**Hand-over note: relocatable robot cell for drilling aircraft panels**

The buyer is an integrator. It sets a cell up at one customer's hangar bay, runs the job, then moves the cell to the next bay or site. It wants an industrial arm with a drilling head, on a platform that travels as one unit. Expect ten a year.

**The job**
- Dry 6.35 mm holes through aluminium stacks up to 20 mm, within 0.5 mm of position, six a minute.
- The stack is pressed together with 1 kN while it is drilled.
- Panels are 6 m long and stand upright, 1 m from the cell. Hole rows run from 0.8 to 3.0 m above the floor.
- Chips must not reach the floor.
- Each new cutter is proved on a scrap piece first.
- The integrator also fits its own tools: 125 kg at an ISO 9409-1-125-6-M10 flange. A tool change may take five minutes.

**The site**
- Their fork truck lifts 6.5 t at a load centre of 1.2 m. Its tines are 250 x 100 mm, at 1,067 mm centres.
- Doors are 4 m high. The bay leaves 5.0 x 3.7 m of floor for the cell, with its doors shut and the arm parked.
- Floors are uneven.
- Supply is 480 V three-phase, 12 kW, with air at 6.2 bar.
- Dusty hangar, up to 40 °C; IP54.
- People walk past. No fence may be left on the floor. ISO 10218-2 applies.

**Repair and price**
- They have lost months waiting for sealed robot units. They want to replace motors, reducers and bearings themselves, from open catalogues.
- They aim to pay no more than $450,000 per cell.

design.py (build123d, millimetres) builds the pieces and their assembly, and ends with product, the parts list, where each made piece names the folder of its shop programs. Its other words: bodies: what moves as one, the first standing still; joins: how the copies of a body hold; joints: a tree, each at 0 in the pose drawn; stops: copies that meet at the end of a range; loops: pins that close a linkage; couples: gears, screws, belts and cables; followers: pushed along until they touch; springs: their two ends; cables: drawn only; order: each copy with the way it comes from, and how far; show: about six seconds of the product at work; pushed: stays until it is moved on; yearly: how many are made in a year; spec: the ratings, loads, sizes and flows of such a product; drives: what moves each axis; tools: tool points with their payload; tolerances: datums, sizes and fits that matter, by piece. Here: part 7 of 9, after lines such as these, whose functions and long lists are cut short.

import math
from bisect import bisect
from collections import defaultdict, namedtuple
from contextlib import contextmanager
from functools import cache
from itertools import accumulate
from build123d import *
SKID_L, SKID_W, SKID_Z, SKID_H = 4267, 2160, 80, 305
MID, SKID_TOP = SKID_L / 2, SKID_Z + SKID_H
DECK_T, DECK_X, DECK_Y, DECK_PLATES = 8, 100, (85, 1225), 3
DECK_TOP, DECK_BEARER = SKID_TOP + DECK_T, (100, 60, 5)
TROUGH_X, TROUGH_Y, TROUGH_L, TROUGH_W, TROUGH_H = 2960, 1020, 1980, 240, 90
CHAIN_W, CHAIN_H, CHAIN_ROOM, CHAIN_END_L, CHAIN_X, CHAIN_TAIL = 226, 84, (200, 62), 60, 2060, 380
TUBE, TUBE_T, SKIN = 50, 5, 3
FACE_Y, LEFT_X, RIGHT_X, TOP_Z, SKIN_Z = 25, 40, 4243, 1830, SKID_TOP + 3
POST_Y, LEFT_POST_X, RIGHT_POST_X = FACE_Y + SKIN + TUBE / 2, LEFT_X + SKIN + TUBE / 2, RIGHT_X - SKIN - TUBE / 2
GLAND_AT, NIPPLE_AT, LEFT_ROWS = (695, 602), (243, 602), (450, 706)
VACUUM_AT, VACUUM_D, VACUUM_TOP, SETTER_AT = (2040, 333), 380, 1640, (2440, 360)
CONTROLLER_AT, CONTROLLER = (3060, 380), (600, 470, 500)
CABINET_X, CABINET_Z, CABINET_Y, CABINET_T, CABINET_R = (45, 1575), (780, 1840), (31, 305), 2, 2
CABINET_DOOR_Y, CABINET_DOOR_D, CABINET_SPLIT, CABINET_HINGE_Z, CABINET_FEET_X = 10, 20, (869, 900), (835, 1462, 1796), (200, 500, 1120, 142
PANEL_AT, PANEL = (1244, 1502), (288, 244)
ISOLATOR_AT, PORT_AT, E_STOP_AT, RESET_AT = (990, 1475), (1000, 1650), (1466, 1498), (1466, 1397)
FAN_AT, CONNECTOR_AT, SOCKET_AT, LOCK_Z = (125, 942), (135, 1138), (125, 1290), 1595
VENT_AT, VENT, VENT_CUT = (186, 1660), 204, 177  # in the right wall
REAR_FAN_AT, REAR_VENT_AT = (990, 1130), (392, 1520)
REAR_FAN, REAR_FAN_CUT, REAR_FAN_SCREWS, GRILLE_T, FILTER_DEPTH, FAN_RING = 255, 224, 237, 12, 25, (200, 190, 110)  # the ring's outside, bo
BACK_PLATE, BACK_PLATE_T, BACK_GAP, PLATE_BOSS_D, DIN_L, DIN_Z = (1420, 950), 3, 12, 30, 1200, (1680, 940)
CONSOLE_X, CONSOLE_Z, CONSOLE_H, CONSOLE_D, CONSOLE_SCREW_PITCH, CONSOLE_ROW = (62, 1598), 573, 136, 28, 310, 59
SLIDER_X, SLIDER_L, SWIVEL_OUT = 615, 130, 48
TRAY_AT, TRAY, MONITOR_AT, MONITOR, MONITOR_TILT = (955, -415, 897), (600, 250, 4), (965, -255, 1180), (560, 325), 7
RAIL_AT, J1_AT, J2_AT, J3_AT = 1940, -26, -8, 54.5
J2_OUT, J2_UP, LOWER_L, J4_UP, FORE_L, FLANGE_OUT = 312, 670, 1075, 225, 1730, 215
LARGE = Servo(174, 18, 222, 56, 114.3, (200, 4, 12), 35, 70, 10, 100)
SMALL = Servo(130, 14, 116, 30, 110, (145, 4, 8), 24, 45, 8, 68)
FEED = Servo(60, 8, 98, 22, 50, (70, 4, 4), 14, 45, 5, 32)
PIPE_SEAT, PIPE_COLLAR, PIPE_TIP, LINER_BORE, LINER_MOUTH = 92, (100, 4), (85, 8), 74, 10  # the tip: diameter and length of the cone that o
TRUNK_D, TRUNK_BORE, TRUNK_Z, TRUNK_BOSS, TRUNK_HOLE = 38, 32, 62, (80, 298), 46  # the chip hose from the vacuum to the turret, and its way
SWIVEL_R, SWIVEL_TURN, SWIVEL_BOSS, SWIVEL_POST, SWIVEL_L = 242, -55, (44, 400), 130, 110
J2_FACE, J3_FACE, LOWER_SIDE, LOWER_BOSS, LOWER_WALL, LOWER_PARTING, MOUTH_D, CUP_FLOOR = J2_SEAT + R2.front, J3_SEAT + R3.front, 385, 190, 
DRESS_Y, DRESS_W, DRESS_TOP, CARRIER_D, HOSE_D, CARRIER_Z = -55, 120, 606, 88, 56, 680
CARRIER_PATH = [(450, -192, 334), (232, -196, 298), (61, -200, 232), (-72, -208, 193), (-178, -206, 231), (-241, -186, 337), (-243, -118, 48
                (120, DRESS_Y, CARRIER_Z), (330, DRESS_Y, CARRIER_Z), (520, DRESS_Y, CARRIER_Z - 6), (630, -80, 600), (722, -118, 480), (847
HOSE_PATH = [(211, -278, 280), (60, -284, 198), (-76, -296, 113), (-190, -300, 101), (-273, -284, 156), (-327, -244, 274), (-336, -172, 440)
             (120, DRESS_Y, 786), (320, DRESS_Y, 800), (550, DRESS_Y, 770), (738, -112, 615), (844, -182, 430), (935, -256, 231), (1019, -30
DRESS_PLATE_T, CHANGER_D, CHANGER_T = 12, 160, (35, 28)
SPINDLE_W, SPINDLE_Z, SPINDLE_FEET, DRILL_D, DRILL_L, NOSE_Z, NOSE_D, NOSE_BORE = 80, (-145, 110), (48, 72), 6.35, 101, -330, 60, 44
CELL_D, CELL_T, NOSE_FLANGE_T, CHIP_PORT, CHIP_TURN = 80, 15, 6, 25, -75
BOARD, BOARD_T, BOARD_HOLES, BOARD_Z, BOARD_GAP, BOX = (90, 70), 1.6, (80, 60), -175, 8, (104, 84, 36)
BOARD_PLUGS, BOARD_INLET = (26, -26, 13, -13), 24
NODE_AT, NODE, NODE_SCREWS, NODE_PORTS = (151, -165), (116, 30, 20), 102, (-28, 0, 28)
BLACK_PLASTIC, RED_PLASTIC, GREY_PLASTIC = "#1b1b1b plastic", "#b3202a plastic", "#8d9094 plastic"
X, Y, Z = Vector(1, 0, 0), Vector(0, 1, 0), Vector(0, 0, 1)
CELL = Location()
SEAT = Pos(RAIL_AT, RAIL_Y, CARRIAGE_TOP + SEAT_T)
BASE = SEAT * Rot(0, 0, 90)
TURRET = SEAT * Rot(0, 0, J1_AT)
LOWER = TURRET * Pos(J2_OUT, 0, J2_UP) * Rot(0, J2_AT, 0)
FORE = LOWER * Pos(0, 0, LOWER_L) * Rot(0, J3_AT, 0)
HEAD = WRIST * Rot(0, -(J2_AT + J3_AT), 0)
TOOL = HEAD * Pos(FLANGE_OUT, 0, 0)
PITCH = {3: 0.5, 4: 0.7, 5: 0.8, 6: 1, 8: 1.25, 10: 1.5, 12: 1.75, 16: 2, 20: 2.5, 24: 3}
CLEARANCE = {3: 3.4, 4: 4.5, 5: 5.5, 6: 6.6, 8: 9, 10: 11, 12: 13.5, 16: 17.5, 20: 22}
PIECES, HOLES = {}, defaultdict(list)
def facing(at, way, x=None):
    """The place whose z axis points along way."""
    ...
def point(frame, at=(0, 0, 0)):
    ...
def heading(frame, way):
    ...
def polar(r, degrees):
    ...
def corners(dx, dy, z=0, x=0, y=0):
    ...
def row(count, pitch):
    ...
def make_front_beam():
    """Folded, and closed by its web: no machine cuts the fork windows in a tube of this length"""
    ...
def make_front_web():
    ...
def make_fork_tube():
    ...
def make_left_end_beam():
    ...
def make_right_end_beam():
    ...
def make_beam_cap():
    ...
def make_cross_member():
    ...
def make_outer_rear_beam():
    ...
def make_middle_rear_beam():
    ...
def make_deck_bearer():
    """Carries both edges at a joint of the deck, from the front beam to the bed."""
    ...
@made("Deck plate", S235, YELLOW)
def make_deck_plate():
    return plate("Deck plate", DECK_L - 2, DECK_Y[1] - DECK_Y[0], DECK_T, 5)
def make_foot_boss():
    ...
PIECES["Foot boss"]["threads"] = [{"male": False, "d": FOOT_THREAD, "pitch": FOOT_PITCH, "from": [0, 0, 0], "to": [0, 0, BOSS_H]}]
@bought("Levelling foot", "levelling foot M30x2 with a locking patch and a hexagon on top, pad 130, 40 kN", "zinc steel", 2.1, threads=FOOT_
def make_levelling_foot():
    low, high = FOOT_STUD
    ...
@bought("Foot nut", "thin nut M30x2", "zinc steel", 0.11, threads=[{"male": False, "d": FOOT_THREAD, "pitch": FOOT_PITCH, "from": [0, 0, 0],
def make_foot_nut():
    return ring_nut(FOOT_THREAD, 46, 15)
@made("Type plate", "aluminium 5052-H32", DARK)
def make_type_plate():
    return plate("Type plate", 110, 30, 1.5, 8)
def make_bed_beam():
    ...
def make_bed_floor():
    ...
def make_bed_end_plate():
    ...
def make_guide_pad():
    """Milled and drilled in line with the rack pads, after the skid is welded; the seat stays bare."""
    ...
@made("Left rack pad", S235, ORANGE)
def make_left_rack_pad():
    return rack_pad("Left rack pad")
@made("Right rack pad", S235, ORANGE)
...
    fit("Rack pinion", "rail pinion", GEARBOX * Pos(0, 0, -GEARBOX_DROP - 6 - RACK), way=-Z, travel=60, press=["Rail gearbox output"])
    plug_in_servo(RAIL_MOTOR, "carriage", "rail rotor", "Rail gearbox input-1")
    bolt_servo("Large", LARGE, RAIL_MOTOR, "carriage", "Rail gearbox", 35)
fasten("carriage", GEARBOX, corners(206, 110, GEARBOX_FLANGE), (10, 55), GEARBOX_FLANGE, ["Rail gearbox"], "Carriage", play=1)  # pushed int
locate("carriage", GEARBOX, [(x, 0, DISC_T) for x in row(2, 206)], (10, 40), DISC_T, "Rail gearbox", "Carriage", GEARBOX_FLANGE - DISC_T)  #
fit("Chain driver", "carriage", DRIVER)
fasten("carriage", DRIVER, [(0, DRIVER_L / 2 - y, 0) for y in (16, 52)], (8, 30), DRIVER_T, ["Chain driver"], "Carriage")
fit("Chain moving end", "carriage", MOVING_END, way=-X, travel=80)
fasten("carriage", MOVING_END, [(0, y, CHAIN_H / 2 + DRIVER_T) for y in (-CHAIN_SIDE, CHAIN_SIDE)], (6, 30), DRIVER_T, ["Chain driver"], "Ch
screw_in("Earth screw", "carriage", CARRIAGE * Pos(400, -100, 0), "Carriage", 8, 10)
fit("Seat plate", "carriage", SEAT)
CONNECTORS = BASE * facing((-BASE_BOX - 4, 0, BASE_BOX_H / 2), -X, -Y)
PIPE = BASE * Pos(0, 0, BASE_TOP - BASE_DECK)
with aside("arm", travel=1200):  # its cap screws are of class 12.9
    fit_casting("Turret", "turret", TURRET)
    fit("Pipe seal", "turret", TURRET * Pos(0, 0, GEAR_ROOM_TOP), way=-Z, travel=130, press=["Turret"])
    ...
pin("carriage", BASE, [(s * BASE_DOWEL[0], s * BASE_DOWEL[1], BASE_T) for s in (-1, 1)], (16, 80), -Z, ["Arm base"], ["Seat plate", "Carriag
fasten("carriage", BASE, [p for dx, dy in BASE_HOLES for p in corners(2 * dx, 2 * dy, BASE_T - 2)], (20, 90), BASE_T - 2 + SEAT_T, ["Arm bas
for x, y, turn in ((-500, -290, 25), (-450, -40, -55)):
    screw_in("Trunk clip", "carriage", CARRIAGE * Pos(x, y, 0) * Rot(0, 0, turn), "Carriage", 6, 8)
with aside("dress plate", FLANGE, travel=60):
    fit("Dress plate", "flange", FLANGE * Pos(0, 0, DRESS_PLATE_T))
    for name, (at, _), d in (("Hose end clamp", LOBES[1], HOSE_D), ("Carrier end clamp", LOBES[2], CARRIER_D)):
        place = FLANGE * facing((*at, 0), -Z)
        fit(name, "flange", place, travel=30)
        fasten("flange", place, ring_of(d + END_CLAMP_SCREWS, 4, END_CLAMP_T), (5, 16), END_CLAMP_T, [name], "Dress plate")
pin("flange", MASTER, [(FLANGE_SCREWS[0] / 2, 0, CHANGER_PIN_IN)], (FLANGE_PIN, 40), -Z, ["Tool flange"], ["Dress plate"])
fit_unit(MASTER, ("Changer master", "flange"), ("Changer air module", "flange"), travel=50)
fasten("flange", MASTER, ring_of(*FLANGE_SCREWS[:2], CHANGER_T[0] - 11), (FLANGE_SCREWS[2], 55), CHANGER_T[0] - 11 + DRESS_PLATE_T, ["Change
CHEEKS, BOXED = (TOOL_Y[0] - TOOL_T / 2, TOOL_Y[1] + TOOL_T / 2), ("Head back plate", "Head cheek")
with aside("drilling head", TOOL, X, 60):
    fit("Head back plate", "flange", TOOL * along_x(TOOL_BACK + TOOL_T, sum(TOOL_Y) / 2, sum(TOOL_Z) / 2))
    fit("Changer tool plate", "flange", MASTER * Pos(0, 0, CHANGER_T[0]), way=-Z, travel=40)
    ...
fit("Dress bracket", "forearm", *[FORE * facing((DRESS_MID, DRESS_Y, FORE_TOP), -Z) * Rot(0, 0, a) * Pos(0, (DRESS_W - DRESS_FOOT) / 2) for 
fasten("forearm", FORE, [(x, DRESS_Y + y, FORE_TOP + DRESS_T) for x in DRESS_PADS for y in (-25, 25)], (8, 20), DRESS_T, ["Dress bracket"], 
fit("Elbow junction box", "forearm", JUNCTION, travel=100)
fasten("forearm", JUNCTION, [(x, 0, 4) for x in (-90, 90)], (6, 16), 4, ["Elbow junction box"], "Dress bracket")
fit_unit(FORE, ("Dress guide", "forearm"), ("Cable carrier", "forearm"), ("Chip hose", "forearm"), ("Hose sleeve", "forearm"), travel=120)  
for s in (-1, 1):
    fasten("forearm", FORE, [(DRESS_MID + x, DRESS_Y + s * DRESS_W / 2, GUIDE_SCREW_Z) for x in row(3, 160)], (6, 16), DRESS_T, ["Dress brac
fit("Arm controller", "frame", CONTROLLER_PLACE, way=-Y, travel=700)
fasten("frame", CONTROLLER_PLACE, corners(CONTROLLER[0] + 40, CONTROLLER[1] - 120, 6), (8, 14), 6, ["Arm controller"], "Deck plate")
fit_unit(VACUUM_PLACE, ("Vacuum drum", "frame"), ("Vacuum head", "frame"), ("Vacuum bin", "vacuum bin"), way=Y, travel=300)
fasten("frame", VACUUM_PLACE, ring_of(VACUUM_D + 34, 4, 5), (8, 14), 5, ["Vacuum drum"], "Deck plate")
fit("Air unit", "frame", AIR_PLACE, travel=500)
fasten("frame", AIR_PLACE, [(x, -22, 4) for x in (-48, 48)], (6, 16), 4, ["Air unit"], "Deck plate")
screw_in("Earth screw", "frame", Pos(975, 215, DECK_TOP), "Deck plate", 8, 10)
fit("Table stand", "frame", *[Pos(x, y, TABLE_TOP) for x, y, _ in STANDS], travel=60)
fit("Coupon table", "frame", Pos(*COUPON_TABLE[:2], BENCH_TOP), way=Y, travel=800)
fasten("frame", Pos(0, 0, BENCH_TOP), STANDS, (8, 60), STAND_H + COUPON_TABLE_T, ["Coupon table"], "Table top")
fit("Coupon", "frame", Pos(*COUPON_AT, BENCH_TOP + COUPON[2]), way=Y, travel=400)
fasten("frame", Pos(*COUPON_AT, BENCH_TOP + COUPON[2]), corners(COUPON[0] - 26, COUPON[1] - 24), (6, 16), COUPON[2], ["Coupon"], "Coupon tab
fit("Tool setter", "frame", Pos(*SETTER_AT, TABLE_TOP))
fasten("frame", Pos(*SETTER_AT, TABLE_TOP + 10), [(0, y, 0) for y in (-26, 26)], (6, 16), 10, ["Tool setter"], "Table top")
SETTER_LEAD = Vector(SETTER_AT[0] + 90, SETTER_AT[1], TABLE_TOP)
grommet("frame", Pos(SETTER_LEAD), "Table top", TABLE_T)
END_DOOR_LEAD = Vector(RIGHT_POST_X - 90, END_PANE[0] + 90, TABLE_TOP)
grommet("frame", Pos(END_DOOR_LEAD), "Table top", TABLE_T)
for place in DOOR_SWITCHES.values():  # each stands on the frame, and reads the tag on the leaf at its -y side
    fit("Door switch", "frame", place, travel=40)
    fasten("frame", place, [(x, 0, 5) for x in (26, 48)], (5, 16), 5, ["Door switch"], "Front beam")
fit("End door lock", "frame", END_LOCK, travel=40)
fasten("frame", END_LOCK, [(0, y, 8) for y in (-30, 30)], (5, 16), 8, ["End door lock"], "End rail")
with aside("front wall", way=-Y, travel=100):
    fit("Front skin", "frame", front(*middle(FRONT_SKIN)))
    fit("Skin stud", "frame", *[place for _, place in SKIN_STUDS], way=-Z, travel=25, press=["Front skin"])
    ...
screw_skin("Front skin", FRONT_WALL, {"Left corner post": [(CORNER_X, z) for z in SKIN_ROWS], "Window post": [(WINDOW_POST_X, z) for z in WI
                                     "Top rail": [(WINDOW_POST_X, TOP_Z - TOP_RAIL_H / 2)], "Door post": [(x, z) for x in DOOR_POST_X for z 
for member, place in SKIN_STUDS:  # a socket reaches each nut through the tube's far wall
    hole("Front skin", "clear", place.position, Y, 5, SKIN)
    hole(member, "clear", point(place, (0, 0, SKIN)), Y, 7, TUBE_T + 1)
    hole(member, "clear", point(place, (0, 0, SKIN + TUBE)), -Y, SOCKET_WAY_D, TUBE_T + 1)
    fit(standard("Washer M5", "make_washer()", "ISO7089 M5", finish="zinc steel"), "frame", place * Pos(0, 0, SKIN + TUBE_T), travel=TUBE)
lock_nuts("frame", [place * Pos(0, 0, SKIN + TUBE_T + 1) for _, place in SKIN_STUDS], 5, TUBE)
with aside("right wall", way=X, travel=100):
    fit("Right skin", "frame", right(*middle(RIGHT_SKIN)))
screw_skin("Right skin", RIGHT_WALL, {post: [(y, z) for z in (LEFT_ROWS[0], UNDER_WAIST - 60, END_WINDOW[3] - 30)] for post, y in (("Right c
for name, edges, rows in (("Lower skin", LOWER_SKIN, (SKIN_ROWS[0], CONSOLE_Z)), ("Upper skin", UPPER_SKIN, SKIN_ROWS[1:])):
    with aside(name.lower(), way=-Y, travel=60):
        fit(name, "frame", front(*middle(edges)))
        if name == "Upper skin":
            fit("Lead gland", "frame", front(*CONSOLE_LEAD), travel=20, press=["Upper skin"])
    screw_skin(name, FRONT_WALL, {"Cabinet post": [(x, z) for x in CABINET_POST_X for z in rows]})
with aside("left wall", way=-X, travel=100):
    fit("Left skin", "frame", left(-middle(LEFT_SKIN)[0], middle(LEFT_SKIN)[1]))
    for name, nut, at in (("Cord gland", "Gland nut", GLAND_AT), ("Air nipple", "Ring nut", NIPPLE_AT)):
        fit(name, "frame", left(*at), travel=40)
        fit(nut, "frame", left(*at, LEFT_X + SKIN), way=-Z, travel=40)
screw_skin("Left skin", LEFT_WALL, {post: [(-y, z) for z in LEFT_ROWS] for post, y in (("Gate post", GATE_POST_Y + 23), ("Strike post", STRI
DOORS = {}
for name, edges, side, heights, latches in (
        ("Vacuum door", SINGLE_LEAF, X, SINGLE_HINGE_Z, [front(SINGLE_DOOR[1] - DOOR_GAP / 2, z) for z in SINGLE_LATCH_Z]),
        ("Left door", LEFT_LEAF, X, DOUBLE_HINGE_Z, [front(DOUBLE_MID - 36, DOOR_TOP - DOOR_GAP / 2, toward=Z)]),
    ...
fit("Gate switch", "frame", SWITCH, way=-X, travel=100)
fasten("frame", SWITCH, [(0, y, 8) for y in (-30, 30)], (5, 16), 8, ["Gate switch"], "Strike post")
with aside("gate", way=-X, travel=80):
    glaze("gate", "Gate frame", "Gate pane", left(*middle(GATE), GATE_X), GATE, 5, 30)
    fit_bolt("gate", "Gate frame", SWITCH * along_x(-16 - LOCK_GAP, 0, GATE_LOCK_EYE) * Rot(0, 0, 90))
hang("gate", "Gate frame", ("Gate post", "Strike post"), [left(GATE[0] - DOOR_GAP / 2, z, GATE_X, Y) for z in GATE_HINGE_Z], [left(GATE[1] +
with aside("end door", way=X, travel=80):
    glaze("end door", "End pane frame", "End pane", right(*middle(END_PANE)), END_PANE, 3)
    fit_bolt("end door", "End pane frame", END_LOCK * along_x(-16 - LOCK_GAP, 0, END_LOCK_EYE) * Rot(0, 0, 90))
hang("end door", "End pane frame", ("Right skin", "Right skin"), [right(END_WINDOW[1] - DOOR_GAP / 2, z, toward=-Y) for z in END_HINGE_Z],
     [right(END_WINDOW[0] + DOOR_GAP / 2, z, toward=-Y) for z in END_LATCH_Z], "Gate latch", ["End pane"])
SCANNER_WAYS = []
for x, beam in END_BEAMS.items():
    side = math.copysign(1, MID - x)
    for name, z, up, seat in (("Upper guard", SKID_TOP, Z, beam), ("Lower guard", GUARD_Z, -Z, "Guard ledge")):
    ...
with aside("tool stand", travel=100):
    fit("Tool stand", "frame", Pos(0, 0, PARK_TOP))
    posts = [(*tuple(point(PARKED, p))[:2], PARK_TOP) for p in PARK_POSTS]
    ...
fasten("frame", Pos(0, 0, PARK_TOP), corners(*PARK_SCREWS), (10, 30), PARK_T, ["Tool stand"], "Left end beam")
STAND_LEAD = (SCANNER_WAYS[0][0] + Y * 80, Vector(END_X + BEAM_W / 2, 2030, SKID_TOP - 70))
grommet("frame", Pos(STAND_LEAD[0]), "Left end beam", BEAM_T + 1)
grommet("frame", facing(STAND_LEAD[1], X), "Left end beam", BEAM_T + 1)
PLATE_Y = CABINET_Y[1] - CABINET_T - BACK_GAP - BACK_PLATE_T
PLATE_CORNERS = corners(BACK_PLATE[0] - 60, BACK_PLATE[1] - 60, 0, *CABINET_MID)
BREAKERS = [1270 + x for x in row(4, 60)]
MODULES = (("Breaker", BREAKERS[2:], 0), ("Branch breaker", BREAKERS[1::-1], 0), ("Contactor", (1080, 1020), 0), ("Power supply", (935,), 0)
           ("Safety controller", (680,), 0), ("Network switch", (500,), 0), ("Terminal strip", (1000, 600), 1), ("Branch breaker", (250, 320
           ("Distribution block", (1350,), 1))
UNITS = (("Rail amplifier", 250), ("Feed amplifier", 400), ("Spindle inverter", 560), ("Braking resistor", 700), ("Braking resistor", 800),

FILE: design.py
def fit_device(name, body, place, wall, points, *more):
    """Goes through its cut-out, and is screwed from behind."""
    first, *rest = fit_unit(place, (name, body), *[(other, body) for other in more], travel=100)
    JOINS.extend([other, first, "glue"] for other in rest)
    fasten(body, place, [(x, y, -CABINET_T) for x, y, _ in points], (4, 8 if PIECES[name]["material"] == "aluminium" else 10), CABINET_T, [wall], name, out=-Z)
    STEPS[-1][-1]["travel"] = 80


HUNG = {"Left": (CABINET_X[0], 1, 1700), "Right": (CABINET_X[1], -1, 900)}  # each door's wall, the way into the cabinet, the height of its earth strap
BULLETS = {hand: [Pos(x - side * BULLET_OUT, CABINET_Y[0] - 0.5, z) for z in CABINET_HINGE_Z] for hand, (x, side, _) in HUNG.items()}
LOOM_Z = 1250
with aside("cabinet", way=-Y, travel=400):
    fit("Cabinet", "frame", CABINET_PLACE)
    fit("Plate boss", "frame", *[front(x, z, PLATE_Y + BACK_PLATE_T) for x, z, _ in PLATE_CORNERS], travel=320, weld=["Cabinet"])
    for x, z, _ in corners(CABINET_W - 2 * CABINET_T, RIM_H):
        out, up = X * math.copysign(1, x), Z * math.copysign(1, z)
        at = Vector(CABINET_MID[0] + x, sum(CORNER_Y) / 2, CABINET_MID[1] + z) - out * CORNER_LEG / 2
        fit("Cabinet corner", "frame", facing(at, up, out.cross(up)), way=-Y - Z, travel=40, weld=["Cabinet"])
    for name, (wall, mullion) in RIMS.items():
        fit(name, "frame", front(wall, CABINET_MID[1], CABINET_Y[0], X * math.copysign(1, mullion - wall)), travel=30, weld=["Cabinet"])
    for hand, (x, side, z) in HUNG.items():
        fit(f"{hand} hinge pin", "frame", *BULLETS[hand], way=-Y, travel=80, weld=["Cabinet"])
        fit("Earth stud", "frame", facing((x + side * CABINET_T, 90, z), X * side), travel=40, weld=["Cabinet"])
    fit("Floor grommet", "frame", Pos(*CABLE_WAY[:2], CABINET_Z[0] + CABINET_T), travel=30, snap=["Cabinet"])
    for place in (right(*VENT_AT, CABINET_X[1]), along_y(REAR_VENT_AT[0], CABINET_Y[1], REAR_VENT_AT[1])):
        fit_device("Outlet vent", "frame", place, "Cabinet", corners(VENT - 14, VENT - 14))
    place = along_y(REAR_FAN_AT[0], CABINET_Y[1], REAR_FAN_AT[1])
    fit("Rear fan", "frame", place, travel=150)  # screwed on from outside, so that it comes off with the back plate in place
    fasten("frame", place, corners(REAR_FAN_SCREWS, REAR_FAN_SCREWS, GRILLE_T), (5, 18), GRILLE_T, ["Rear fan"], "Cabinet", head="Button")
    fit_device("Filter fan", "frame", left(*FAN_AT, CABINET_X[0]), "Cabinet", corners(140, 136))
    fit_device("Pendant connector", "frame", left(*CONNECTOR_AT, CABINET_X[0]), "Cabinet", corners(108, 88))
    fit_device("Data socket", "frame", left(*SOCKET_AT, CABINET_X[0]), "Cabinet", [(x, 0, 0) for x in (-36, 36)])
fasten("frame", CELL, [(x, y, CABINET_Z[0] + CABINET_T) for x in CABINET_FEET_X for y in (POST_Y, REAR_BEARER_Y)], (5, 10), CABINET_T, ["Cabinet"], "Cabinet bearer", head="Button")
ORDER[-1]["travel"] = 120  # over the lower rim
with aside("back plate", way=-Y, travel=400):
    fit("Back plate", "frame", front(*CABINET_MID, PLATE_Y))
    for z in DIN_Z:
        fit("DIN rail", "frame", front(CABINET_MID[0], z, PLATE_Y), travel=40)
        fasten("frame", front(CABINET_MID[0], z, PLATE_Y), [(x, 0, 1) for x in row(3, DIN_L / 2 - 30)], (5, 10), 1, ["DIN rail"], "Back plate", head="Button")
    for name, xs, k in MODULES:
        fit(name, "frame", *[front(x, DIN_Z[k], PLATE_Y) for x in xs], travel=150, snap=["DIN rail"])
    for name, x in UNITS:
        fit(name, "frame", front(x, CABINET_MID[1], PLATE_Y), travel=200)
        fasten("frame", front(x, CABINET_MID[1], PLATE_Y), [(0, y, 3) for y in row(2, UNIT_SIZES[name][1] + 22)], (5, 10), 3, [name], "Back plate", head="Button")
fasten("frame", front(0, 0, PLATE_Y), PLATE_CORNERS, (8, 14), BACK_PLATE_T, ["Back plate"], "Plate boss")
fit("Loom clamp", "frame", facing((CABINET_X[1] - CABINET_T, 150, LOOM_Z), -X), travel=120, glue=["Cabinet"])
MULLION, LOCK_PLACE = (front(sum(CABINET_SPLIT) / 2, z, CABINET_Y[0]) for z in (CABINET_MID[1], LOCK_Z))
with aside("mullion", MULLION, travel=80):
    fit("Mullion", "frame", MULLION)
    MAGNETS = {hand: screw_in("Door magnet", "frame", MULLION * Pos(-MAGNET_X * side, 0, 0), "Mullion", 6, 8) for hand, (_, side, _) in HUNG.items()}
for s, grip, through, into in ((1, SKIN, ["Mullion"], "Cabinet"), (-1, SKIN + CABINET_T, ["Mullion", "Cabinet"], "Cabinet bearer")):
    foot = MULLION * Pos(0, s * (CABINET_H / 2 - CABINET_T - SKIN), -24)
    fasten("frame", foot, [(x, 0, 0) for x in (-40, 40)], (5, 10), grip, through, into, out=Y * -s, head="Button", sideways=60)
for screw in ORDER[-2:]:
    screw["path"].append([0, 0, 100])  # over the lower rim
for name, edges, hand in (("Wide door", WIDE_DOOR, "Left"), ("Panel door", PANEL_DOOR, "Right")):
    door, (x, side, z), inside = name.lower(), HUNG[hand], CABINET_DOOR_Y + CABINET_T
    with aside(door):
        fit(name, door, front(*middle(edges), CABINET_DOOR_Y))
        fit(f"{hand} hinge cap", door, *BULLETS[hand], way=-Y, travel=80, weld=[name])
        fit("Earth stud", door, along_y(x + side * 85, inside, z), travel=40, weld=[name])
        fit(f"{name} seal", door, front(*middle(edges), inside), way=-Z, travel=40, glue=[name])
        if name == "Panel door":
            fit("Loom clamp", door, along_y(x + side * 155, inside, LOOM_Z), travel=30, glue=[name])
            fit_device("Touch panel", door, front(*PANEL_AT, CABINET_DOOR_Y), name, corners(PANEL[0] - 20, PANEL[1] - 20), "Touch screen")
            fit_device("Isolator", door, front(*ISOLATOR_AT, CABINET_DOOR_Y), name, corners(56, 56))
            fit_device("Service port", door, front(*PORT_AT, CABINET_DOOR_Y), name, corners(56, 56))
            fit("Stop collar", door, front(*E_STOP_AT, CABINET_DOOR_Y), travel=30)
            for button, at, lift in (("Emergency stop", E_STOP_AT, 1.5), ("Reset button", RESET_AT, 0)):
                fit(button, door, front(*at, CABINET_DOOR_Y - lift), travel=60)
                fit("Ring nut", door, front(*at, inside), way=-Z, travel=60)
    ORDER[-1] = {"put": ["@" + door], "path": [[0, 0, BULLET_PIN + 2], [0, -150, 0]]}  # lowered onto its pins
    DOORS[door] = (BULLETS[hand][0] * Rot(90 + 90 * side, 0, 0), [MAGNETS[hand], name + "-1"])
threads_in("frame", "Mullion", [LOCK_PLACE.position], Y, 6, 8)
fit_unit(LOCK_PLACE, ("Lock base", "frame"), ("Lock tongue", "door lock"), travel=40)  # it is screwed in with the doors open, and then turned into their slots
ORDER[-1]["turn"] = {"at": listed(LOCK_PLACE.position), "axis": [0, -1, 0], "angle": 90}

# ---------------------------------------------------------------- console
CONSOLE, SLIDER, SWIVEL_PLACE = front(sum(CONSOLE_X) / 2, CONSOLE_Z), front(SLIDER_X, CONSOLE_Z), Pos(SWIVEL_AT)
fit("Console rail", "frame", CONSOLE, travel=60)
fasten("frame", CONSOLE, [(x + 36, y, RAIL_FOOT) for x in row(5, CONSOLE_SCREW_PITCH) for y in (-CONSOLE_ROW, CONSOLE_ROW)], (6, 16), RAIL_FOOT, ["Console rail"], "Lower skin")
fit("Console slider", "slider", SLIDER, way=-X, travel=SLIDER_X + 100)
screw_in("Slider brake", "slider", SLIDER * Pos(-45, 0, SLIDER_FACE), "Console slider", 8, SLIDER_FACE - RAIL_FLOOR)
for x, side in zip(CONSOLE_X, (X, -X)):
    place = front(x, CONSOLE_Z, toward=side)
    fit("Rail end stop", "frame", place, way=-X, travel=50)
    fasten("frame", place, [(20, y, LIP[1] - 1) for y in row(2, 40)], (5, 18), LIP[1] - 1 - RAIL_FLOOR, ["Rail end stop"], "Console rail", head="Button")
with aside("console", way=-Y, travel=200):
    fit_unit(SWIVEL_PLACE, ("Monitor arm bracket", "slider"), ("Monitor arm", "console"))
    screw_in("Lead clip", "console", SWIVEL_PLACE * Pos(0, 0, 125.05) * Rot(0, 0, 200), "Monitor arm", 6, 8)
    studs = [Pos(*TRAY_AT) * facing((x, y, 0), -Z) for x, y, _ in corners(90, 60) if x > 0 or y < 0]
    with aside("tray", travel=30):
        fit("Keyboard tray", "console", Pos(*TRAY_AT))
        fit("Tray stud", "console", *studs, way=-Z, travel=30, press=["Keyboard tray"])
    for place in studs:
        for piece, d in (("Keyboard tray", 5), ("Monitor arm", CLEARANCE[5])):
            hole(piece, "clear", place.position, -Z, d, TRAY[2] + 14)
    lock_nuts("console", [place * Pos(0, 0, TRAY[2] + 14) for place in studs], 5)
    fit("Monitor", "console", MONITOR_PLACE, travel=100)
    fasten("console", MONITOR_PLACE, corners(VESA, VESA, -MONITOR_T - VESA_T), (4, 12), VESA_T, ["Monitor arm"], "Monitor", out=-Z)
fasten("slider", SWIVEL_PLACE, [(x, SWIVEL_OUT - 8, z) for x, z, _ in corners(68, 36, y=-12)], (6, 16), 8, ["Monitor arm bracket"], "Console slider", out=-Y)
fit("Keyboard", "console", Pos(TRAY_AT[0] - 55, TRAY_AT[1] - 10, TRAY_AT[2]), travel=40, rests=["Keyboard tray"])
fit("Mouse", "console", Pos(TRAY_AT[0] + 225, TRAY_AT[1] - 10, TRAY_AT[2]) * Rot(0, 0, -90), travel=40, rests=["Keyboard tray"])

for name, piece in PIECES.items():
    if "bought" in piece and (taps := [h for h in HOLES[name] if h.kind == "tap"]):
        piece["threads"] = [{"male": False, "d": h.d, "pitch": PITCH[h.d], "from": list(h.at), "to": listed(Vector(h.at) + h.way * h.depth)} for h in taps]


# Supply rails
#   480 V 3~ 60 Hz, 50 A: mains cord -> terminal strip 1 -> isolator (63 A) -> distribution block (80 A), all in 10 mm2 -> four breakers:
#     breaker 2 (32 A, 6 mm2) -> arm controller, which stays alive through a stop and switches its own servo power;
#     breaker 1 (32 A, 6 mm2) -> contactors 1 and 2 in series -> terminal strip 2 -> branch breakers 3 and 4 (10 A) and feed breaker (2 A) -> rail amplifier, spindle inverter, feed amplifier;
#     branch breaker 1 (10 A) -> contactor 3 -> vacuum; branch breaker 2 (10 A) -> power supply.
#   24 V, 20 A: power supply -> fuse module -> the three drives' logic and brakes, network switch, the two fans (0.3 and 0.8 A), safety controller (and from it scanners, switches, guard locks, changer and air unit),
#   computer (and from it touch panel, monitor and tool setter, each by one cable for power and data), and the head's node (2 A, by a cable of its own through the energy chain).
#   Earth: the cord's earth core goes from terminal strip 1 to studs on skid, carriage and cabinet; each cabinet door has a strap. Motors are earthed by their cables.
#   Air 6.2 bar: nipple -> air unit -> energy chain -> base connector 2 -> air line in the arm -> tool changer: its lock valves, and through it the spindle's cooling and sealing air.
# Commands. The arm controller is the fieldbus master, and moves rail and feed as its own axes: network switch -> arm controller, safety controller, computer,
#   and rail amplifier -> feed amplifier -> spindle inverter -> head's node in a line.
# Drivers and inputs. Each servo has one hybrid cable for motor, brake and encoder.
#   Rail servo (peak 60 A): rail amplifier (peak 80 A, brake output), cable of 16 through the energy chain.
#   J1 to J3 (peak 60 A) and J4 to J6 (peak 25 A): arm controller (six axes, brake outputs), base connector 1; J1 and J2 direct, J3 to J6 by the motor loom and the elbow junction box.
#   Feed servo (peak 4 A): feed amplifier; spindle (10 A): inverter; both by base connector 2, the tool loom, the dress pack's carrier and the changer's electric module.
#   Rail amplifier and spindle inverter each brake into a resistor of 47 ohm (13 kW at 780 V).
#   Four more cables run through the chain to base connector 2, and on in the tool loom: the camera's Ethernet from the computer; fieldbus and 24 V for the head's node; and the changer's release.
#   The node feeds the load cell, which the arm controller so reads on its own bus, and by RS-485 the sensor board, which has the distance sensors and the camera's supply. Encoder battery: base connector 1.
#   Emergency stop, reset, pendant, both scanners, the two guard locks, the stand switch, the three door switches in a line and the rail's two limit switches in a line: two-channel inputs of the safety controller.
#   It has every axis and the spindle braked by its drive; then it takes the three drives' torque off, drops contactors 1 and 2 and the arm controller's servo contactors,
#   so that every brake closes, and opens the air unit's dump valve. An emergency stop drops contactor 3 too.
#   Gate and end door stay locked, also without power, until the arm controller and the inverter report safe standstill.
#   The changer's two release valves hang on two safe outputs, which come on only while the stand switch reads the head and the spindle's and feed's torque is off.
CABLES, BLUE_TUBE, GREY_HOSE, EARTH = [], "#1f5fd0 plastic", "#8a8481 plastic", "#7fb41e plastic"


def via(body, frame, *points):
    return [(body, point(frame, p), None) for p in points]


def end(label, at, out):
    """Where a cable meets a copy, in that copy's coordinates, and the way that it leaves."""
    return next(body for body in BODIES if label in BODIES[body]), point(PLACE[label], at), heading(PLACE[label], out)


def cable(d, *stops, finish="black rubber"):
    """Runs through ends and lists of points. It leaves the first end and enters the last along their ways."""
    stops = [s for group in stops for s in (group if isinstance(group, list) else [group])]
    through = []
    for k, (body, at, out) in enumerate(stops):
        before, after = stops[max(k - 1, 0)][1], stops[min(k + 1, len(stops) - 1)][1]
        way = out * (-1 if k == len(stops) - 1 else 1) if out else sum((v.normalized() for v in (at - before, after - at) if v.length), Vector())
        through.append([body, [round(c, 1) for c in at], [round(c, 3) for c in way.normalized()]])
    CABLES.append({"d": d, "finish": finish, "through": through})


def fixed(*points):
    return via("frame", CELL, *points)


def socket(label, s):
    return end(label, (0, 0.56 * s.side, -s.flange - 0.83 * s.body), Y)


def terminal(label, x, side):
    """A terminal of a module on a top-hat rail, in its upper (1) or lower (-1) row."""
    _, h, depth = MODULE_SIZES[label.rpartition("-")[0]]
    return end(label, (x, side * 0.38 * h, 0.7 * depth), Z)


def plug(name, x, k=1):
    _, h, depth = UNIT_SIZES[name]
    return end(f"{name}-{k}", (x, -0.4 * h, depth + 7), -Y)


def control(name, x):
    """A drive's sockets for 24 V, safe torque off and the fieldbus."""
    _, h, depth = UNIT_SIZES[name]
    return end(name + "-1", (x, -0.1 * h, depth + 7), Y)


def wire(d, a, b, *points, **more):
    """Inside the cabinet: it stands off both terminals before it turns."""
    off = lambda e: [(e[0], e[1] + e[2] * 4 * d + (Vector(0, min(WIRE_Y - e[1].Y - e[2].Y * 4 * d, 0), 0) if e[2].Y < -0.5 else Vector()), None)]
    cable(d, a, off(a), *points, off(b), b, **more)


WIRE_Y, FLOOR_RUN = 140, DECK_TOP + 14


def down(x, d, way=-Z):
    """Through the membrane in the cabinet's floor, which is pierced for each cable."""
    at = Vector(x, CABLE_WAY[1], CABINET_Z[0])
    hole("Floor grommet", "clear", at + Z * 10, -Z, d, 20)
    return [("frame", at + way * s, way) for s in (-20, 20)]


def on_deck(y, to):
    """A straight run along the deck, from under the cabinet."""
    return [("frame", Vector(x, y, FLOOR_RUN), X) for x in (1250, to)]


IN_LOOM = [(-8.5, -3), (8.5, -3), (-9, 10), (-3, 13), (3, 13), (9, 10)]


def hinge_loop(k):
    """The k-th cable of the loom that hangs slack between the clamps on the cabinet and on the panel door."""
    wall, door = (point(PLACE[f"Loom clamp-{n}"], (0, 0, LOOM_OUT)) + Vector(IN_LOOM[k]) for n in (1, 2))
    return [("frame", wall + Vector(-30, 0, 130), None), ("frame", wall, -Z), ("panel door", (wall + door) / 2 - Z * 170, None), ("panel door", door, Z)]


def on_door(*points):
    return via("panel door", CELL, *points)


def lug(k):
    return end(f"Earth stud-{k}", (0, 0, 14), Z)


# mains and the cabinet
cable(22, fixed((225, -60, 11), (206, -32, 89), (179, -32, 192), (125, -28, 305), (40, -12, 404), (-14, 146, 398), (-28, 413, 367), (-42, 603, 470), (-62, 680, 570)),
      ("frame", Vector(LEFT_X - 25, *GLAND_AT), X), fixed((LEFT_X + 70, *GLAND_AT), (420, 560, 560), (930, 230, 600)), down(1010, 22, Z), terminal("Terminal strip-1", 8.5, -1))
cable(6, terminal("Terminal strip-1", -25.5, -1), down(975, 6), fixed((975, 205, 480)), end("Earth screw-2", (0, 0, 3), Z), finish=EARTH)
wire(6, terminal("Terminal strip-1", -59.5, 1), lug(2), fixed((1300, 110, 960)), finish=EARTH)
for k, (x, side, z) in enumerate(HUNG.values()):
    cable(4, lug(k + 1), fixed((x + side * 62, 72, z - 100)), lug(k + 3), finish=EARTH)
ISOLATOR_IN, ISOLATOR_OUT = (end("Isolator-1", (0, s * 25, -55), Y * s) for s in (-1, 1))
wire(16, terminal("Terminal strip-1", 8.5, 1), ISOLATOR_IN, fixed((1200, 100, 1040), (1380, 150, 1070), (1440, 200, 1330)), hinge_loop(0), on_door((1340, 70, 1335), (1060, 65, 1335)))
wire(16, terminal("Distribution block-1", 34, 1), ISOLATOR_OUT, fixed((1470, 130, 1200), (1470, WIRE_Y, 1380)), hinge_loop(1), on_door((1405, 60, 1560), (1330, 62, 1665), (1070, 75, 1630)))
for k, (name, d) in enumerate((("Branch breaker-2", 9), ("Branch breaker-1", 9), ("Breaker-1", 12), ("Breaker-2", 12))):
    wire(d, terminal("Distribution block-1", 17 * k - 34, 1), terminal(name, 0, 1), fixed((1290 + 20 * k, 125, 1300), (BREAKERS[k] + 30, 125, 1620)))
wire(12, terminal("Breaker-1", 0, -1), terminal("Contactor-1", 0, 1), fixed((1200, 105, 1700)))
wire(12, terminal("Contactor-1", 17, -1), terminal("Contactor-2", -17, -1))
wire(12, terminal("Contactor-2", 0, 1), terminal("Terminal strip-2", 59.5, 1), fixed((830, 120, 1560), (760, 120, 1100)))
wire(9, terminal("Branch breaker-1", 0, -1), terminal("Contactor-3", 0, 1), fixed((1235, 110, 1300)))
wire(9, terminal("Branch breaker-2", 0, -1), terminal("Power supply-1", 8.5, -1), fixed((1040, 120, 1570)))
wire(6, terminal("Power supply-1", -25.5, 1), terminal("Fuse module-1", 25.5, 1))
wire(6, terminal("Fuse module-1", -25.5, 1), terminal("Safety controller-1", 59.5, 1))
wire(6, terminal("Fuse module-1", -8.5, 1), terminal("Network switch-1", 8.5, 1), fixed((660, 120, 1780)))
wire(6, terminal("Fuse module-1", 25.5, -1), plug("Vision computer", -40), fixed((930, 120, 1250)))
wire(6, terminal("Network switch-1", 8.5, -1), plug("Vision computer", -20), fixed((800, 110, 1400), (1000, 120, 1150)))
wire(6, terminal("Network switch-1", 25.5, 1), terminal("Safety controller-1", -93.5, 1))
for k in (1, 2):
    wire(5, terminal("Safety controller-1", 8.5 + 17 * k, 1), terminal(f"Contactor-{k}", -17, 1), fixed((880, 125 - 8 * k, 1770)))
wire(5, terminal("Safety controller-1", 76.5, 1), terminal("Contactor-3", -17, 1), fixed((900, 100, 1560), (1090, 110, 1120)))
DRIVES = (("Rail amplifier", "Branch breaker-3", (8.5, 1)), ("Feed amplifier", "Feed breaker-1", (-8.5, -1)), ("Spindle inverter", "Branch breaker-4", (8.5, -1)))  # with each one's breaker and 24 V output
for k, (name, breaker, output) in enumerate(DRIVES):
    x = PLACE[name + "-1"].position.X
    wire(12, terminal("Terminal strip-2", 25.5 - 34 * k, -1), terminal(breaker, 0, -1), fixed((470, 100, 890 - 16 * k)))
    wire(9, terminal(breaker, 0, 1), plug(name, 8))
    wire(5, terminal("Fuse module-1", *output), control(name, 11), fixed((740, 105 - 6 * k, 1590), (x + 50, 100, 1480 - 20 * k)))
    wire(5, terminal("Safety controller-1", -76.5 + 17 * k, 1), control(name, 4), fixed((x + 30, 92, 1530 - 20 * k)))
    wire(6, control(DRIVES[k - 1][0], -4) if k else terminal("Network switch-1", -25.5, -1), control(name, -11), fixed((x - 60, 90, 1400) if k else (x + 20, 85, 1480)))
wire(8, plug("Spindle inverter", 25), plug("Braking resistor", 0), fixed((640, 170, 1140)))
wire(8, plug("Rail amplifier", 19), plug("Braking resistor", 0, 2), fixed((360, 160, 1075), (720, 200, 1090)))
for k, (name, at, out, *way) in enumerate((("Emergency stop", (0, 0, -45), -Z, (1435, 90, 1440)), ("Reset button", (0, 0, -45), -Z), ("Touch panel", (0, 21 - PANEL[1] / 2, -35), -Y, (1340, 55, 1330)),
                                           ("Service port", (0, 0, -35), -Z, (1400, 90, 1580), (1100, 95, 1660)))):
    source = terminal("Safety controller-1", 59.5 - 17 * k, -1) if k < 2 else plug("Vision computer", 20 * k - 40)
    wire(5, source, end(name + "-1", at, out), fixed((1100, 120, 1480 + 10 * k) if k < 2 else (1380 + 10 * k, 130, 1200)), hinge_loop(k + 2), on_door(*way))
for k, (name, deep) in enumerate((("Filter fan", 55), ("Pendant connector", 25), ("Data socket", 25))):
    source = terminal(*(("Fuse module-1", -25.5), ("Safety controller-1", -42.5), ("Network switch-1", -8.5))[k], -1)
    wire(5, source, end(name + "-1", (0, 0 if k else 59, -deep), -Z), fixed((170, 110 + 12 * k, 1540 + 12 * k)))
wire(5, terminal("Fuse module-1", -42.5, -1), end("Rear fan-1", (0, -sum(FAN_RING[:2]) / 4, -FAN_RING[2]), -Z), fixed((940, WIRE_Y, 1420)))

# the cell
# The monitor's lead is coiled between the gland and the clip on the swivel: 1.1 m of cord, for a span of 0.75 m at the slider's far stop.
COIL_R, COIL_TURNS, COIL_PITCH = LEAD_COIL
COILED = [("frame" if k < 2 * COIL_TURNS else "console", Vector(CONSOLE_LEAD[0] - 18 - COIL_PITCH * k / 4, FACE_Y - 28, CONSOLE_LEAD[1] + COIL_R) + Vector(0, *polar(COIL_R, 180 - 90 * k)), None)
          for k in range(4 * COIL_TURNS + 1)]
cable(6, plug("Vision computer", 40), fixed((1200, 120, 1060), (900, 120, 900)), down(CONSOLE_LEAD[0] + 30, 6), [("frame", Vector(CONSOLE_LEAD[0], FACE_Y + y, CONSOLE_LEAD[1]), -Y) for y in (10, -21)], COILED,
      end("Lead clip-1", (0, 0, CLIPS["Lead clip"][1]), Y), via("console", CELL, (672, -88, 742), (725, -108, 725), (826, -195, 790), (912, -200, 770), (977, -205, 815), (1040, -215, 1010)),
      end("Monitor-1", (80, -125, -28), -Y))
cable(6, terminal("Safety controller-1", -25.5, -1), fixed((680, 110, 1300)), down(600, 6), fixed((540, 280, 660), (400, 500, 720), (130, 900, 850), (95, 950, 1170), (95, 800, 1234), (110, 690, 1280)),
      end("Gate switch-1", (0, 0, 270), Z))
for k, ((entry, outlet), deck) in enumerate(zip(SCANNER_WAYS, (fixed((520, 600, FLOOR_RUN + 90)), fixed((800, 480, FLOOR_RUN + 50)) + on_deck(660, 3900)))):
    side = X * math.copysign(1, MID - entry.X)
    cable(7, terminal("Safety controller-1", -8.5 + 17 * k, -1), fixed((700 + 20 * k, 110, 1300)), down(630 + 20 * k, 7), deck, fixed(entry + side * 90 + Z * 60), ("frame", entry, -Z),
          fixed(entry + Vector(0, 110, -100), outlet - Y * 900), ("frame", outlet, Y), fixed(outlet + Vector(0, 45, -10) - side * 5), end(f"Safety scanner-{k + 1}", (side.X * 55, 0, 13), side))
cable(5, terminal("Safety controller-1", -76.5, -1), fixed((635, 100, 1300)), down(667, 5), fixed((540, 660, FLOOR_RUN + 80), STAND_LEAD[0] + Vector(90, 0, 60)), ("frame", STAND_LEAD[0], -Z),
      fixed(STAND_LEAD[0] + Vector(0, 110, -70), STAND_LEAD[1] - Vector(60, 110, 0)), ("frame", STAND_LEAD[1], X), fixed((225, 1970, 340), (290, 1815, 360), (326, 1815, 415)), end(STAND_SWITCH, (0, 12, 25), Y))


def limit_plug(k, x):
    return end(f"Limit switch-{k}", (x, -20, 20), -Y)


def door_plug(k, out):
    return end(f"Door switch-{k}", *(((12, 0, 70), X) if out else ((0, 12, 25), Y)))


def behind_doors(*xs):
    return [("frame", Vector(x, DECK_Y[0] + 20, DECK_TOP + 4), X) for x in xs]


cable(5, terminal("Safety controller-1", 93.5, -1), fixed((770, 100, 1300)), down(615, 5), fixed((560, 420, 600), (480, 760, 540), (330, 1100, 560)), limit_plug(1, -9))
cable(5, limit_plug(1, 9), [("frame", Vector(x, 1190, FLOOR_RUN), X) for x in (480, SKID_L - 480)], limit_plug(2, -9))
cable(5, terminal("Safety controller-1", 76.5, -1), fixed((790, 100, 1300)), down(865, 5), behind_doors(1250, 2205), door_plug(1, False))
cable(5, door_plug(1, True), behind_doors(2385, 2850), door_plug(2, False))
cable(5, door_plug(2, True), fixed((2965, 85, 425), (3005, 95, 410)), door_plug(3, False))
cable(6, terminal("Safety controller-1", -93.5, -1), fixed((620, 90, 1300)), down(895, 6), [(body, at + Z * 8, way) for body, at, way in behind_doors(1270, 3950)],
      ("frame", END_DOOR_LEAD - Z * 300, Z), ("frame", END_DOOR_LEAD, Z), end("End door lock-1", (16, 0, 70), X))
cable(5, terminal("Safety controller-1", -59.5, -1), fixed((650, 100, 1300)), down(580, 5), fixed((470, 260, 640), (310, 320, 610)), end("Air unit-1", (0, -30, 210), -Y))
cable(10, end("Air nipple-1", (0, 0, -18), -Z), fixed((135, 295, 602), (150, 380, 602)), end("Air unit-1", (-70, 0, 210), -X), finish=BLUE_TUBE)
cable(12, terminal("Contactor-3", 0, -1), fixed((1150, 120, 875)), down(1040, 12), fixed((1150, 200, 640), (1400, 380, 650), (1740, 380, 900), (1770, 330, 1420)), end("Vacuum head-1", (12 - VACUUM_D / 2, 0, VACUUM_DRUM + 80), -X))
cable(5, plug("Vision computer", 55), fixed((1220, 125, 1060)), down(940, 5), fixed((1000, 460, 520)), on_deck(600, 2350), fixed((2510, 440, 560)), ("frame", SETTER_LEAD, Z), end("Tool setter-1", (14, 0, 60), X))
CONTROLLER_BACK = [end("Arm controller-1", (x, CONTROLLER[1] / 2, 60), Y) for x in row(4, 60)]
cable(20, terminal("Breaker-2", 0, -1), fixed((1300, 100, 1540), (860, 110, 1250)), down(690, 20), fixed((850, 560, FLOOR_RUN + 60)), on_deck(790, 2880), CONTROLLER_BACK[1])
cable(10, terminal("Safety controller-1", 25.5, -1), fixed((740, 100, 1300)), down(720, 10), fixed((880, 600, FLOOR_RUN + 60)), on_deck(812, 2920), CONTROLLER_BACK[2])
cable(7, terminal("Network switch-1", 25.5, -1), fixed((580, 95, 1530), (810, 100, 1200)), down(850, 7), fixed((920, 620, FLOOR_RUN + 60)), on_deck(828, 2960), CONTROLLER_BACK[3])


def chain(y, shelf=0):
    """A line's way through the energy chain, y from its middle, and shelf from its centre line toward the inside of the bend."""
    r = CHAIN_R - shelf
    return [("frame", point(FIXED_END, (x, y, shelf)), X) for x in (-100, 0)] + [("chain bend", point(BEND, (x, y, z)), way) for x, z, way in ((0, -r, X), (r, 0, Z), (0, r, -X))] + [
        ("carriage", point(MOVING_END, (-CHAIN_END_L / 2, y, -shelf)), -X)]


def riding(*points):
    return via("carriage", Pos(RAIL_AT, 0, 0), *points)


# The chain's two straight runs change their length with the stroke: only the edges of their side plates are drawn
for y, z, _ in corners(2 * CHAIN_SIDE, CHAIN_H - 30):
    for name, x, height in (("Chain fixed end-1", -CHAIN_TAIL, -CHAIN_R), ("Chain moving end-1", 0, CHAIN_R)):
        cable(12, end(name, (CHAIN_END_L / 2, y, z), X), end("Chain bend-1", (x, y, height + z), -X), finish=BLACK_PLASTIC)
BASE_PLUGS = [end(f"Base connector-{k}", (0, 0, 94), Z) for k in (1, 2)]
cable(28, CONTROLLER_BACK[0], fixed((2870, 722, 440)), [("frame", Vector(x, 690, FLOOR_RUN + 2), -X) for x in (2600, 1880)], ("frame", Vector(1750, 815, 448), Y), chain(-80),
      riding((170, 915, 865), (20, 835, 905), (-72, 850, 1000)), BASE_PLUGS[0])
cable(20, plug("Spindle inverter", -20), fixed((580, 110, 1050)), down(760, 20), fixed((1000, 800, FLOOR_RUN + 30), (1750, 970, FLOOR_RUN + 15)), chain(-42), riding((180, 950, 880), (65, 872, 940), (5, 882, 1010)), BASE_PLUGS[1])
cable(9, plug("Feed amplifier", -8), fixed((440, 100, 1050)), down(780, 9), fixed((1000, 840, FLOOR_RUN + 30), (1750, 995, FLOOR_RUN + 15)), chain(-22), riding((190, 975, 890), (90, 905, 965), (25, 900, 1020)), BASE_PLUGS[1])
cable(16, plug("Rail amplifier", -12), fixed((320, 85, 1040), (700, 90, 930)), down(800, 16), fixed((1000, 880, FLOOR_RUN + 30), (1750, 1030, FLOOR_RUN + 15)), chain(10),
      riding((230, 1035, 890), (205, 1080, 990), (300, 1200, 1100), (400, 1320, 1140)), socket("Large motor-1", LARGE))

cable(6, plug("Vision computer", -55), fixed((1150, 125, 1060)), down(880, 6), fixed((1020, 910, FLOOR_RUN + 30), (1750, 950, FLOOR_RUN + 30)), chain(-59), riding((190, 935, 885), (85, 880, 975), (20, 895, 1025)), BASE_PLUGS[1])
for k, (d, source, x) in enumerate(((6, control("Spindle inverter", -4), 738), (7, terminal("Fuse module-1", 42.5, -1), 957), (7, terminal("Safety controller-1", 93.5, 1), 925))):  # the head's fieldbus, 24 V and release
    cable(d, source, fixed(source[1] + Vector(30, -50, 40 if k == 0 else -20), (x, 85, 1150)), down(x, d), fixed((1030, 880 + 12 * k, FLOOR_RUN + 60), (1750, 985 + 12 * k, FLOOR_RUN + 50)), chain(12 * k - 26, 20),
          riding((170, 975 + 10 * k, 868), (85, 895 + 8 * k, 950), (22, 892 + 4 * k, 1015)), BASE_PLUGS[1])
cable(6, terminal("Terminal strip-1", -42.5, -1), down(910, 6), fixed((1040, 950, FLOOR_RUN + 30), (1750, 1048, FLOOR_RUN + 15)), chain(28), riding((258, 1055, 890), (255, 1110, 965), (380, 1330, 1000)),
      end("Earth screw-1", (0, 0, 3), Z), finish=EARTH)
cable(10, end("Air unit-1", (70, 0, 210), X), fixed((600, 520, 580), (1000, 930, FLOOR_RUN + 30), (1750, 1012, FLOOR_RUN + 15)), chain(-8), riding((190, 990, 895), (105, 915, 985), (30, 905, 1030)), BASE_PLUGS[1], finish=BLUE_TUBE)


# the arm: through the hollow J1, the lower arm and its two covers
IN_PIPE = {"hose": (0, 18), "motor": (-16, -17), "tool": (10, -20), "air": (28, 13), "J1": (28, -2), "J2": (-29, 4)}


def in_pipe(line):
    return [(body, point(PIPE, (*IN_PIPE[line], z)), Z) for body, z in (("carriage", -PIPE_COLLAR[1] - LINER_MOUTH / 2), ("turret", PIPE_L + LINER_MOUTH / 2))]


def in_clamp(name, line):
    return [end(name + "-1", (clamp_row(name)[0][line], y, LOOM_CLAMPS[name][0]), Y) for y in (-14, 14)]


def in_clip(name, k):
    return end(f"{name}-{k}", (0, 0, CLIPS[name][1]), Y)


def up_the_pipe(k, line):
    """From the base's clamp to the turret's, the lines twist freely over 0.8 m."""
    x, y = IN_PIPE[line]
    return [end(f"Base connector-{k}", (0, 0, -20), -Z), *in_clamp("Base loom clamp", line), *via("carriage", BASE, (x - 25, y + 5, 115)), *in_pipe(line)]


def junction(x, out):
    return end("Elbow junction box-1", (x, out.Y * 55, 35) if out.Y else (-80, x, 35), out)


cable(LINES["J1"], up_the_pipe(1, "J1"), via("turret", TURRET, (-35, 5, 460)), in_clip("Servo cable clip", 1), via("turret", TURRET, (-205, -20, 490), (-235, -60, 590)), socket("Large motor-2", LARGE))
cable(LINES["J2"], up_the_pipe(1, "J2"), via("turret", TURRET, (40, -50, 470), (70, -140, 455)), in_clip("Servo cable clip", 2), via("turret", TURRET, (65, -335, 410), (200, -310, 430), (295, -255, 490)),
      socket("Large motor-3", LARGE))
cable(6, end("Encoder battery-1", (0, 22, 30), Y), ("carriage", point(CONNECTORS, (78, 30, 0)), heading(CONNECTORS, -Z)), via("carriage", CONNECTORS, (10, 30, -65)), end("Base connector-1", (0, 30, -20), -Z))
for line, k, finish in (("motor", 1, "black rubber"), ("tool", 2, "black rubber"), ("air", 2, BLUE_TUBE)):  # each is clamped on both sides of J1, J2 and J3
    (u, v), x, abreast = IN_GROMMET[line], JUNCTION_PORTS[line], Pos(clamp_row("Turret loom clamp")[0][line], 0, 0)
    beside = Pos(u, 0, v)
    cable(LINES[line], up_the_pipe(k, line), via("turret", TURRET * abreast, (-40, 85, 515), (-100, 240, 385)), in_clamp("Turret loom clamp", line), via("turret", TURRET * beside, (-5, 435, 460), (75, 525, 520)),
          via("lower arm", LOWER * beside, (-85, 620, -25)), *[("lower arm", point(LOWER, (u, LOWER_SIDE + y, v)), heading(LOWER, -Y)) for y in (27, -3)],
          via("lower arm", LOWER * beside, (-30, 220, 120), (42, 270, 450), (40, 272, 800), (75, 235, LOWER_L - 100)),
          *[("lower arm", point(LOWER, (u, LOWER_SIDE + y, LOWER_L + v)), heading(LOWER, Y)) for y in (-3, 27)], via("lower arm", LOWER * beside, (20, 555, LOWER_L + 85)),
          via("forearm", FORE * beside, (-125, 455, 220), (-45, 310, 395)), end("Elbow junction box-1", (x, 0, JUNCTION_BAR + 10), -Z), end("Elbow junction box-1", (x, 0, 70), Z), finish=finish)
cable(14, junction(-36, -X), via("forearm", FORE, (-160, 110, 470), (-255, 190, 250), (-232, 125, 50), (-222, -60, 30), (-205, -185, 10)), socket("Large motor-4", LARGE))
for k, path in enumerate((((-200, 70, 440),), ((-180, 10, 450), (-280, -70, 430)), ((-180, 130, 450), (-300, 180, 230), (-305, 105, 50)))):
    cable(11, junction(24 * k - 12, -X), via("forearm", FORE, *path), socket(f"Wrist motor-{k + 1}", SMALL))
IN_CARRIER = [("forearm", point(FORE, p), heading(FORE * on_path(CARRIER_PATH, k), Z)) for k, p in enumerate(CARRIER_PATH)]
ROUND_WRIST = [*via("forearm", FORE, (1290, -255, -200), (1440, -235, -110)), *via("wrist", HEAD, (-255, -195, 134), (-135, -130, 280), (-45, 10, 290), (-70, 170, 180), (-50, 235, 30)),
               *via("flange", HEAD, (70, 190, -105))]
cable(26, junction(50, Y), via("forearm", FORE, (260, 60, 400), (470, 40, 400), (560, -110, 385)), IN_CARRIER, ROUND_WRIST,
      end("Changer master-1", (*LOBES[2][0], 0), -Z))  # the tool loom and the air line, in one sleeve
for k in range(3):  # spare turns of the air lines
    cable(8, via("forearm", FORE, (15 + 12 * k, -122, 425), (90, -135 - 6 * k, 455 - 12 * k), (190 - 12 * k, -150 - 6 * k, 415), (205 - 12 * k, -190, 335)), finish=BLUE_TUBE)

# The chip hose is clamped on the carriage and rises through the hollow J1 to a swivel on the turret, where the dress pack's wider hose begins. Both of its conduits wind round the wrist.
HOSE_CLIPS = [("lower arm", point(PLACE[f"Hose clip-{k}"], (0, 0, CLIP_OUT)), heading(LOWER, Z)) for k in (1, 2)]
SWIVEL_IN, SWIVEL_OUTLET = (end("Hose swivel-1", (0, s * (SWIVEL_L / 2 - 25), SWIVEL_POST), Y * s) for s in (-1, 1))
cable(TRUNK_D, end("Vacuum drum-1", (0, VACUUM_D / 2 + 57, VACUUM_INLET_Z), Y), fixed((1970, 750, 840), (1720, 790, 640), (1560, 920, 520), (1720, 1086, FLOOR_RUN + 35)), chain(66),
      ("carriage", Vector(RAIL_AT - 170, TROUGH_Y + 66, CHAIN_HIGH), -X), via("carriage", SEAT, (-385, -405, 10)), in_clip("Trunk clip", 1), in_clip("Trunk clip", 2),
      [("carriage", point(BASE, (0, y, TRUNK_Z)), heading(BASE, -Y)) for y in (TRUNK_BOSS[1] + 4, 135)], in_pipe("hose"),
      via("turret", TURRET * Rot(0, 0, SWIVEL_TURN), (25, -15, 490), (100, -5, 535)), SWIVEL_IN, finish=GREY_HOSE)
cable(HOSE_D, SWIVEL_OUTLET, via("turret", TURRET, (285, -365, 500), (460, -375, 440), (640, -160, 385), (560, 380, 400)), HOSE_CLIPS[0], via("lower arm", LOWER, (CLIP_X, 430, 550)), HOSE_CLIPS[1],
      via("lower arm", LOWER, (235, 345, LOWER_L + 190)),
      via("forearm", FORE, (370, 130, 360), (420, 50, 375), (420, -140, 430), (350, -240, 400), HOSE_PATH[0]), finish=GREY_HOSE)
CARRIER_END, HOSE_END = (end(f"{name} end clamp-1", (0, 0, 0), Z) for name in ("Carrier", "Hose"))
cable(CARRIER_D, IN_CARRIER[-1], ROUND_WRIST, CARRIER_END)
cable(HOSE_D, via("forearm", FORE, HOSE_PATH[-1], (1290, -335, -120)), via("wrist", HEAD, (-345, -300, 130), (-215, -245, 262), (-125, -215, 235), (-190, -270, 70), (-300, -290, -70), (-255, -245, -145)),
      via("flange", HEAD, (-90, -190, -147), (70, -145, -120)), HOSE_END, finish=GREY_HOSE)


# the drilling head
def board_plug(x, side):
    """Straight through the cover's notch into a plug at the board's edge."""
    return [end("Sensor board-1", (x, side * (BOARD[1] / 2 + out), 5), Y * side * (-1 if out else 1)) for out in (14, 0)]


def tool_side(x, y, out=Z):
    """Every line of the head leaves the changer's tool plate, so that the head comes off with it."""
    return end("Changer tool plate-1", (x, y, CHANGER_T[1] - 2 if out is Z else 13), out)


cable(CHIP_PORT + 7, tool_side(*LOBES[1][0]), via("flange", TOOL, (175, -150, -128), (240, -205, -215), (212, -150, -297)), end("Hose tail-1", (0, 0, TAIL_R[1] - TAIL_R[0]), Z), finish=GREY_HOSE)
cable(14, tool_side(160, -45), via("flange", TOOL, (200, 165, -35), (300, 115, 10)), via("feed", TOOL, (295, 20, 68)), end("Spindle-1", (SPINDLE_W / 2 + 14, 0, SPINDLE_Z[1] - 35), X))
cable(9, tool_side(160, -80), via("flange", TOOL, (200, 170, -115), (300, 60, -150), (295, -90, -60), (255, -122, 22)), socket("Feed motor-1", FEED))
NODE_IN, NODE_BOARD, NODE_CELL = (end("Head node-1", (x, 0, NODE[2] + 8), Z) for x in NODE_PORTS)

cable(8, tool_side(POWER_MODULE[1], -140, X), via("flange", TOOL, (75, 218, -150), (112, 205, -163)), NODE_IN)  # fieldbus and 24 V
cable(8, NODE_BOARD, via("flange", TOOL, (135, 198, -185), (85, 180, -200), (58, 120, -192), (52, 76, -168), (56, 62, -115)), ("flange", point(TOOL, (61, 4, -98)), heading(TOOL, -Y)), board_plug(BOARD_INLET, 1))
for k, (x, y) in enumerate(SENSORS):
    side, cheek = math.copysign(1, y), CHEEKS[y > 0]
    cable(4, end(f"Distance sensor-{k + 1}", (0, 0, SENSOR_TOP), Z), ("flange", point(TOOL, (x + 2, cheek, -195)), heading(TOOL, Y * side)),
          via("flange", TOOL, (x - 32, cheek + side * 30, -203), (72, cheek + side * 26, -232), (58, y * 1.2, -254)), board_plug(BOARD_PLUGS[k], -1))
cable(5, end("Camera-1", (0, 17, -12), Y), via("flange", TOOL, (145, 148, -282), (80, 135, -284), (56, 45, -268)), board_plug(0, -1))
cable(6, tool_side(165, POWER_MODULE[2], -Y), via("flange", TOOL, (66, 160, -255), (105, 115, -290)), end("Camera-1", (-17, 0, -12), -X))
cable(5, NODE_CELL, via("flange", TOOL, (165, 188, -195), (85, 170, -240), (62, 110, -275), (90, 45, -286)), end("Load cell-1", (*polar(CELL_D / 2, 225), CELL_T / 2), Vector(polar(1, 225))))
for k, y in enumerate(AIR_PORTS):
    cable(8, tool_side(-125 + 20 * k, -50), via("flange", TOOL, (200, -122 + 18 * k, -48), (280 - 10 * k, -75, -15)), via("feed", TOOL, (268, y - 12, 30)),
          end("Spindle-1", (SPINDLE_W / 2 + 12, y, SPINDLE_Z[1] - 75), X), finish=BLUE_TUBE)
for y, d, finish in ((-12, 8, BLUE_TUBE), (0, 8, BLUE_TUBE), (12, 8, BLUE_TUBE), (-21, 5, "black rubber")):  # one line feeds the lock's valves, two pass through to the spindle; the valves' safety lead
    cable(d, CARRIER_END, via("flange", TOOL, (-38, 142 + y / 2, -108), (-58, 175 + y, -55), (-55, 175 + y, 70), (-60, 60 + y, 150)),
          ("flange", point(TOOL, (6, 0 if d < 8 else y * 0.7, LOBES[0][0][1] + 9 * (d < 8))), heading(TOOL, X)),
          via("flange", TOOL, (55, -50 + y, 155), (36, -118 + 1.6 * y, 125)), end("Changer air module-1", (-124 + 1.6 * y, AIR_MODULE[3], CHANGER_T[0] / 2), Y), finish=finish)


if __name__ == "__main__":
    assembly = Compound(children=[
        AT["Front beam"][0] * make_front_beam(),  # Front beam-1
        AT["Front web"][0] * make_front_web(),  # Front web-1
        *[at * make_fork_tube() for at in AT["Fork tube"]],  # Fork tube
        AT["Left end beam"][0] * make_left_end_beam(),  # Left end beam-1
        *[at * make_beam_cap() for at in AT["Beam cap"]],  # Beam cap
        *[at * make_guard_ledge() for at in AT["Guard ledge"]],  # Guard ledge
        *[at * make_outer_rear_beam() for at in AT["Outer rear beam"]],  # Outer rear beam
        AT["Right end beam"][0] * make_right_end_beam(),  # Right end beam-1
        AT["Middle rear beam"][0] * make_middle_rear_beam(),  # Middle rear beam-1
        *[at * make_cross_member() for at in AT["Cross member"]],  # Cross member
        *[at * make_foot_boss() for at in AT["Foot boss"]],  # Foot boss
        *[at * make_deck_bearer() for at in AT["Deck bearer"]],  # Deck bearer
        *[at * make_bed_beam() for at in AT["Bed beam"]],  # Bed beam
        AT["Bed floor"][0] * make_bed_floor(),  # Bed floor-1
        *[at * make_bed_end_plate() for at in AT["Bed end plate"]],  # Bed end plate
        *[at * make_guide_pad() for at in AT["Guide pad"]],  # Guide pad
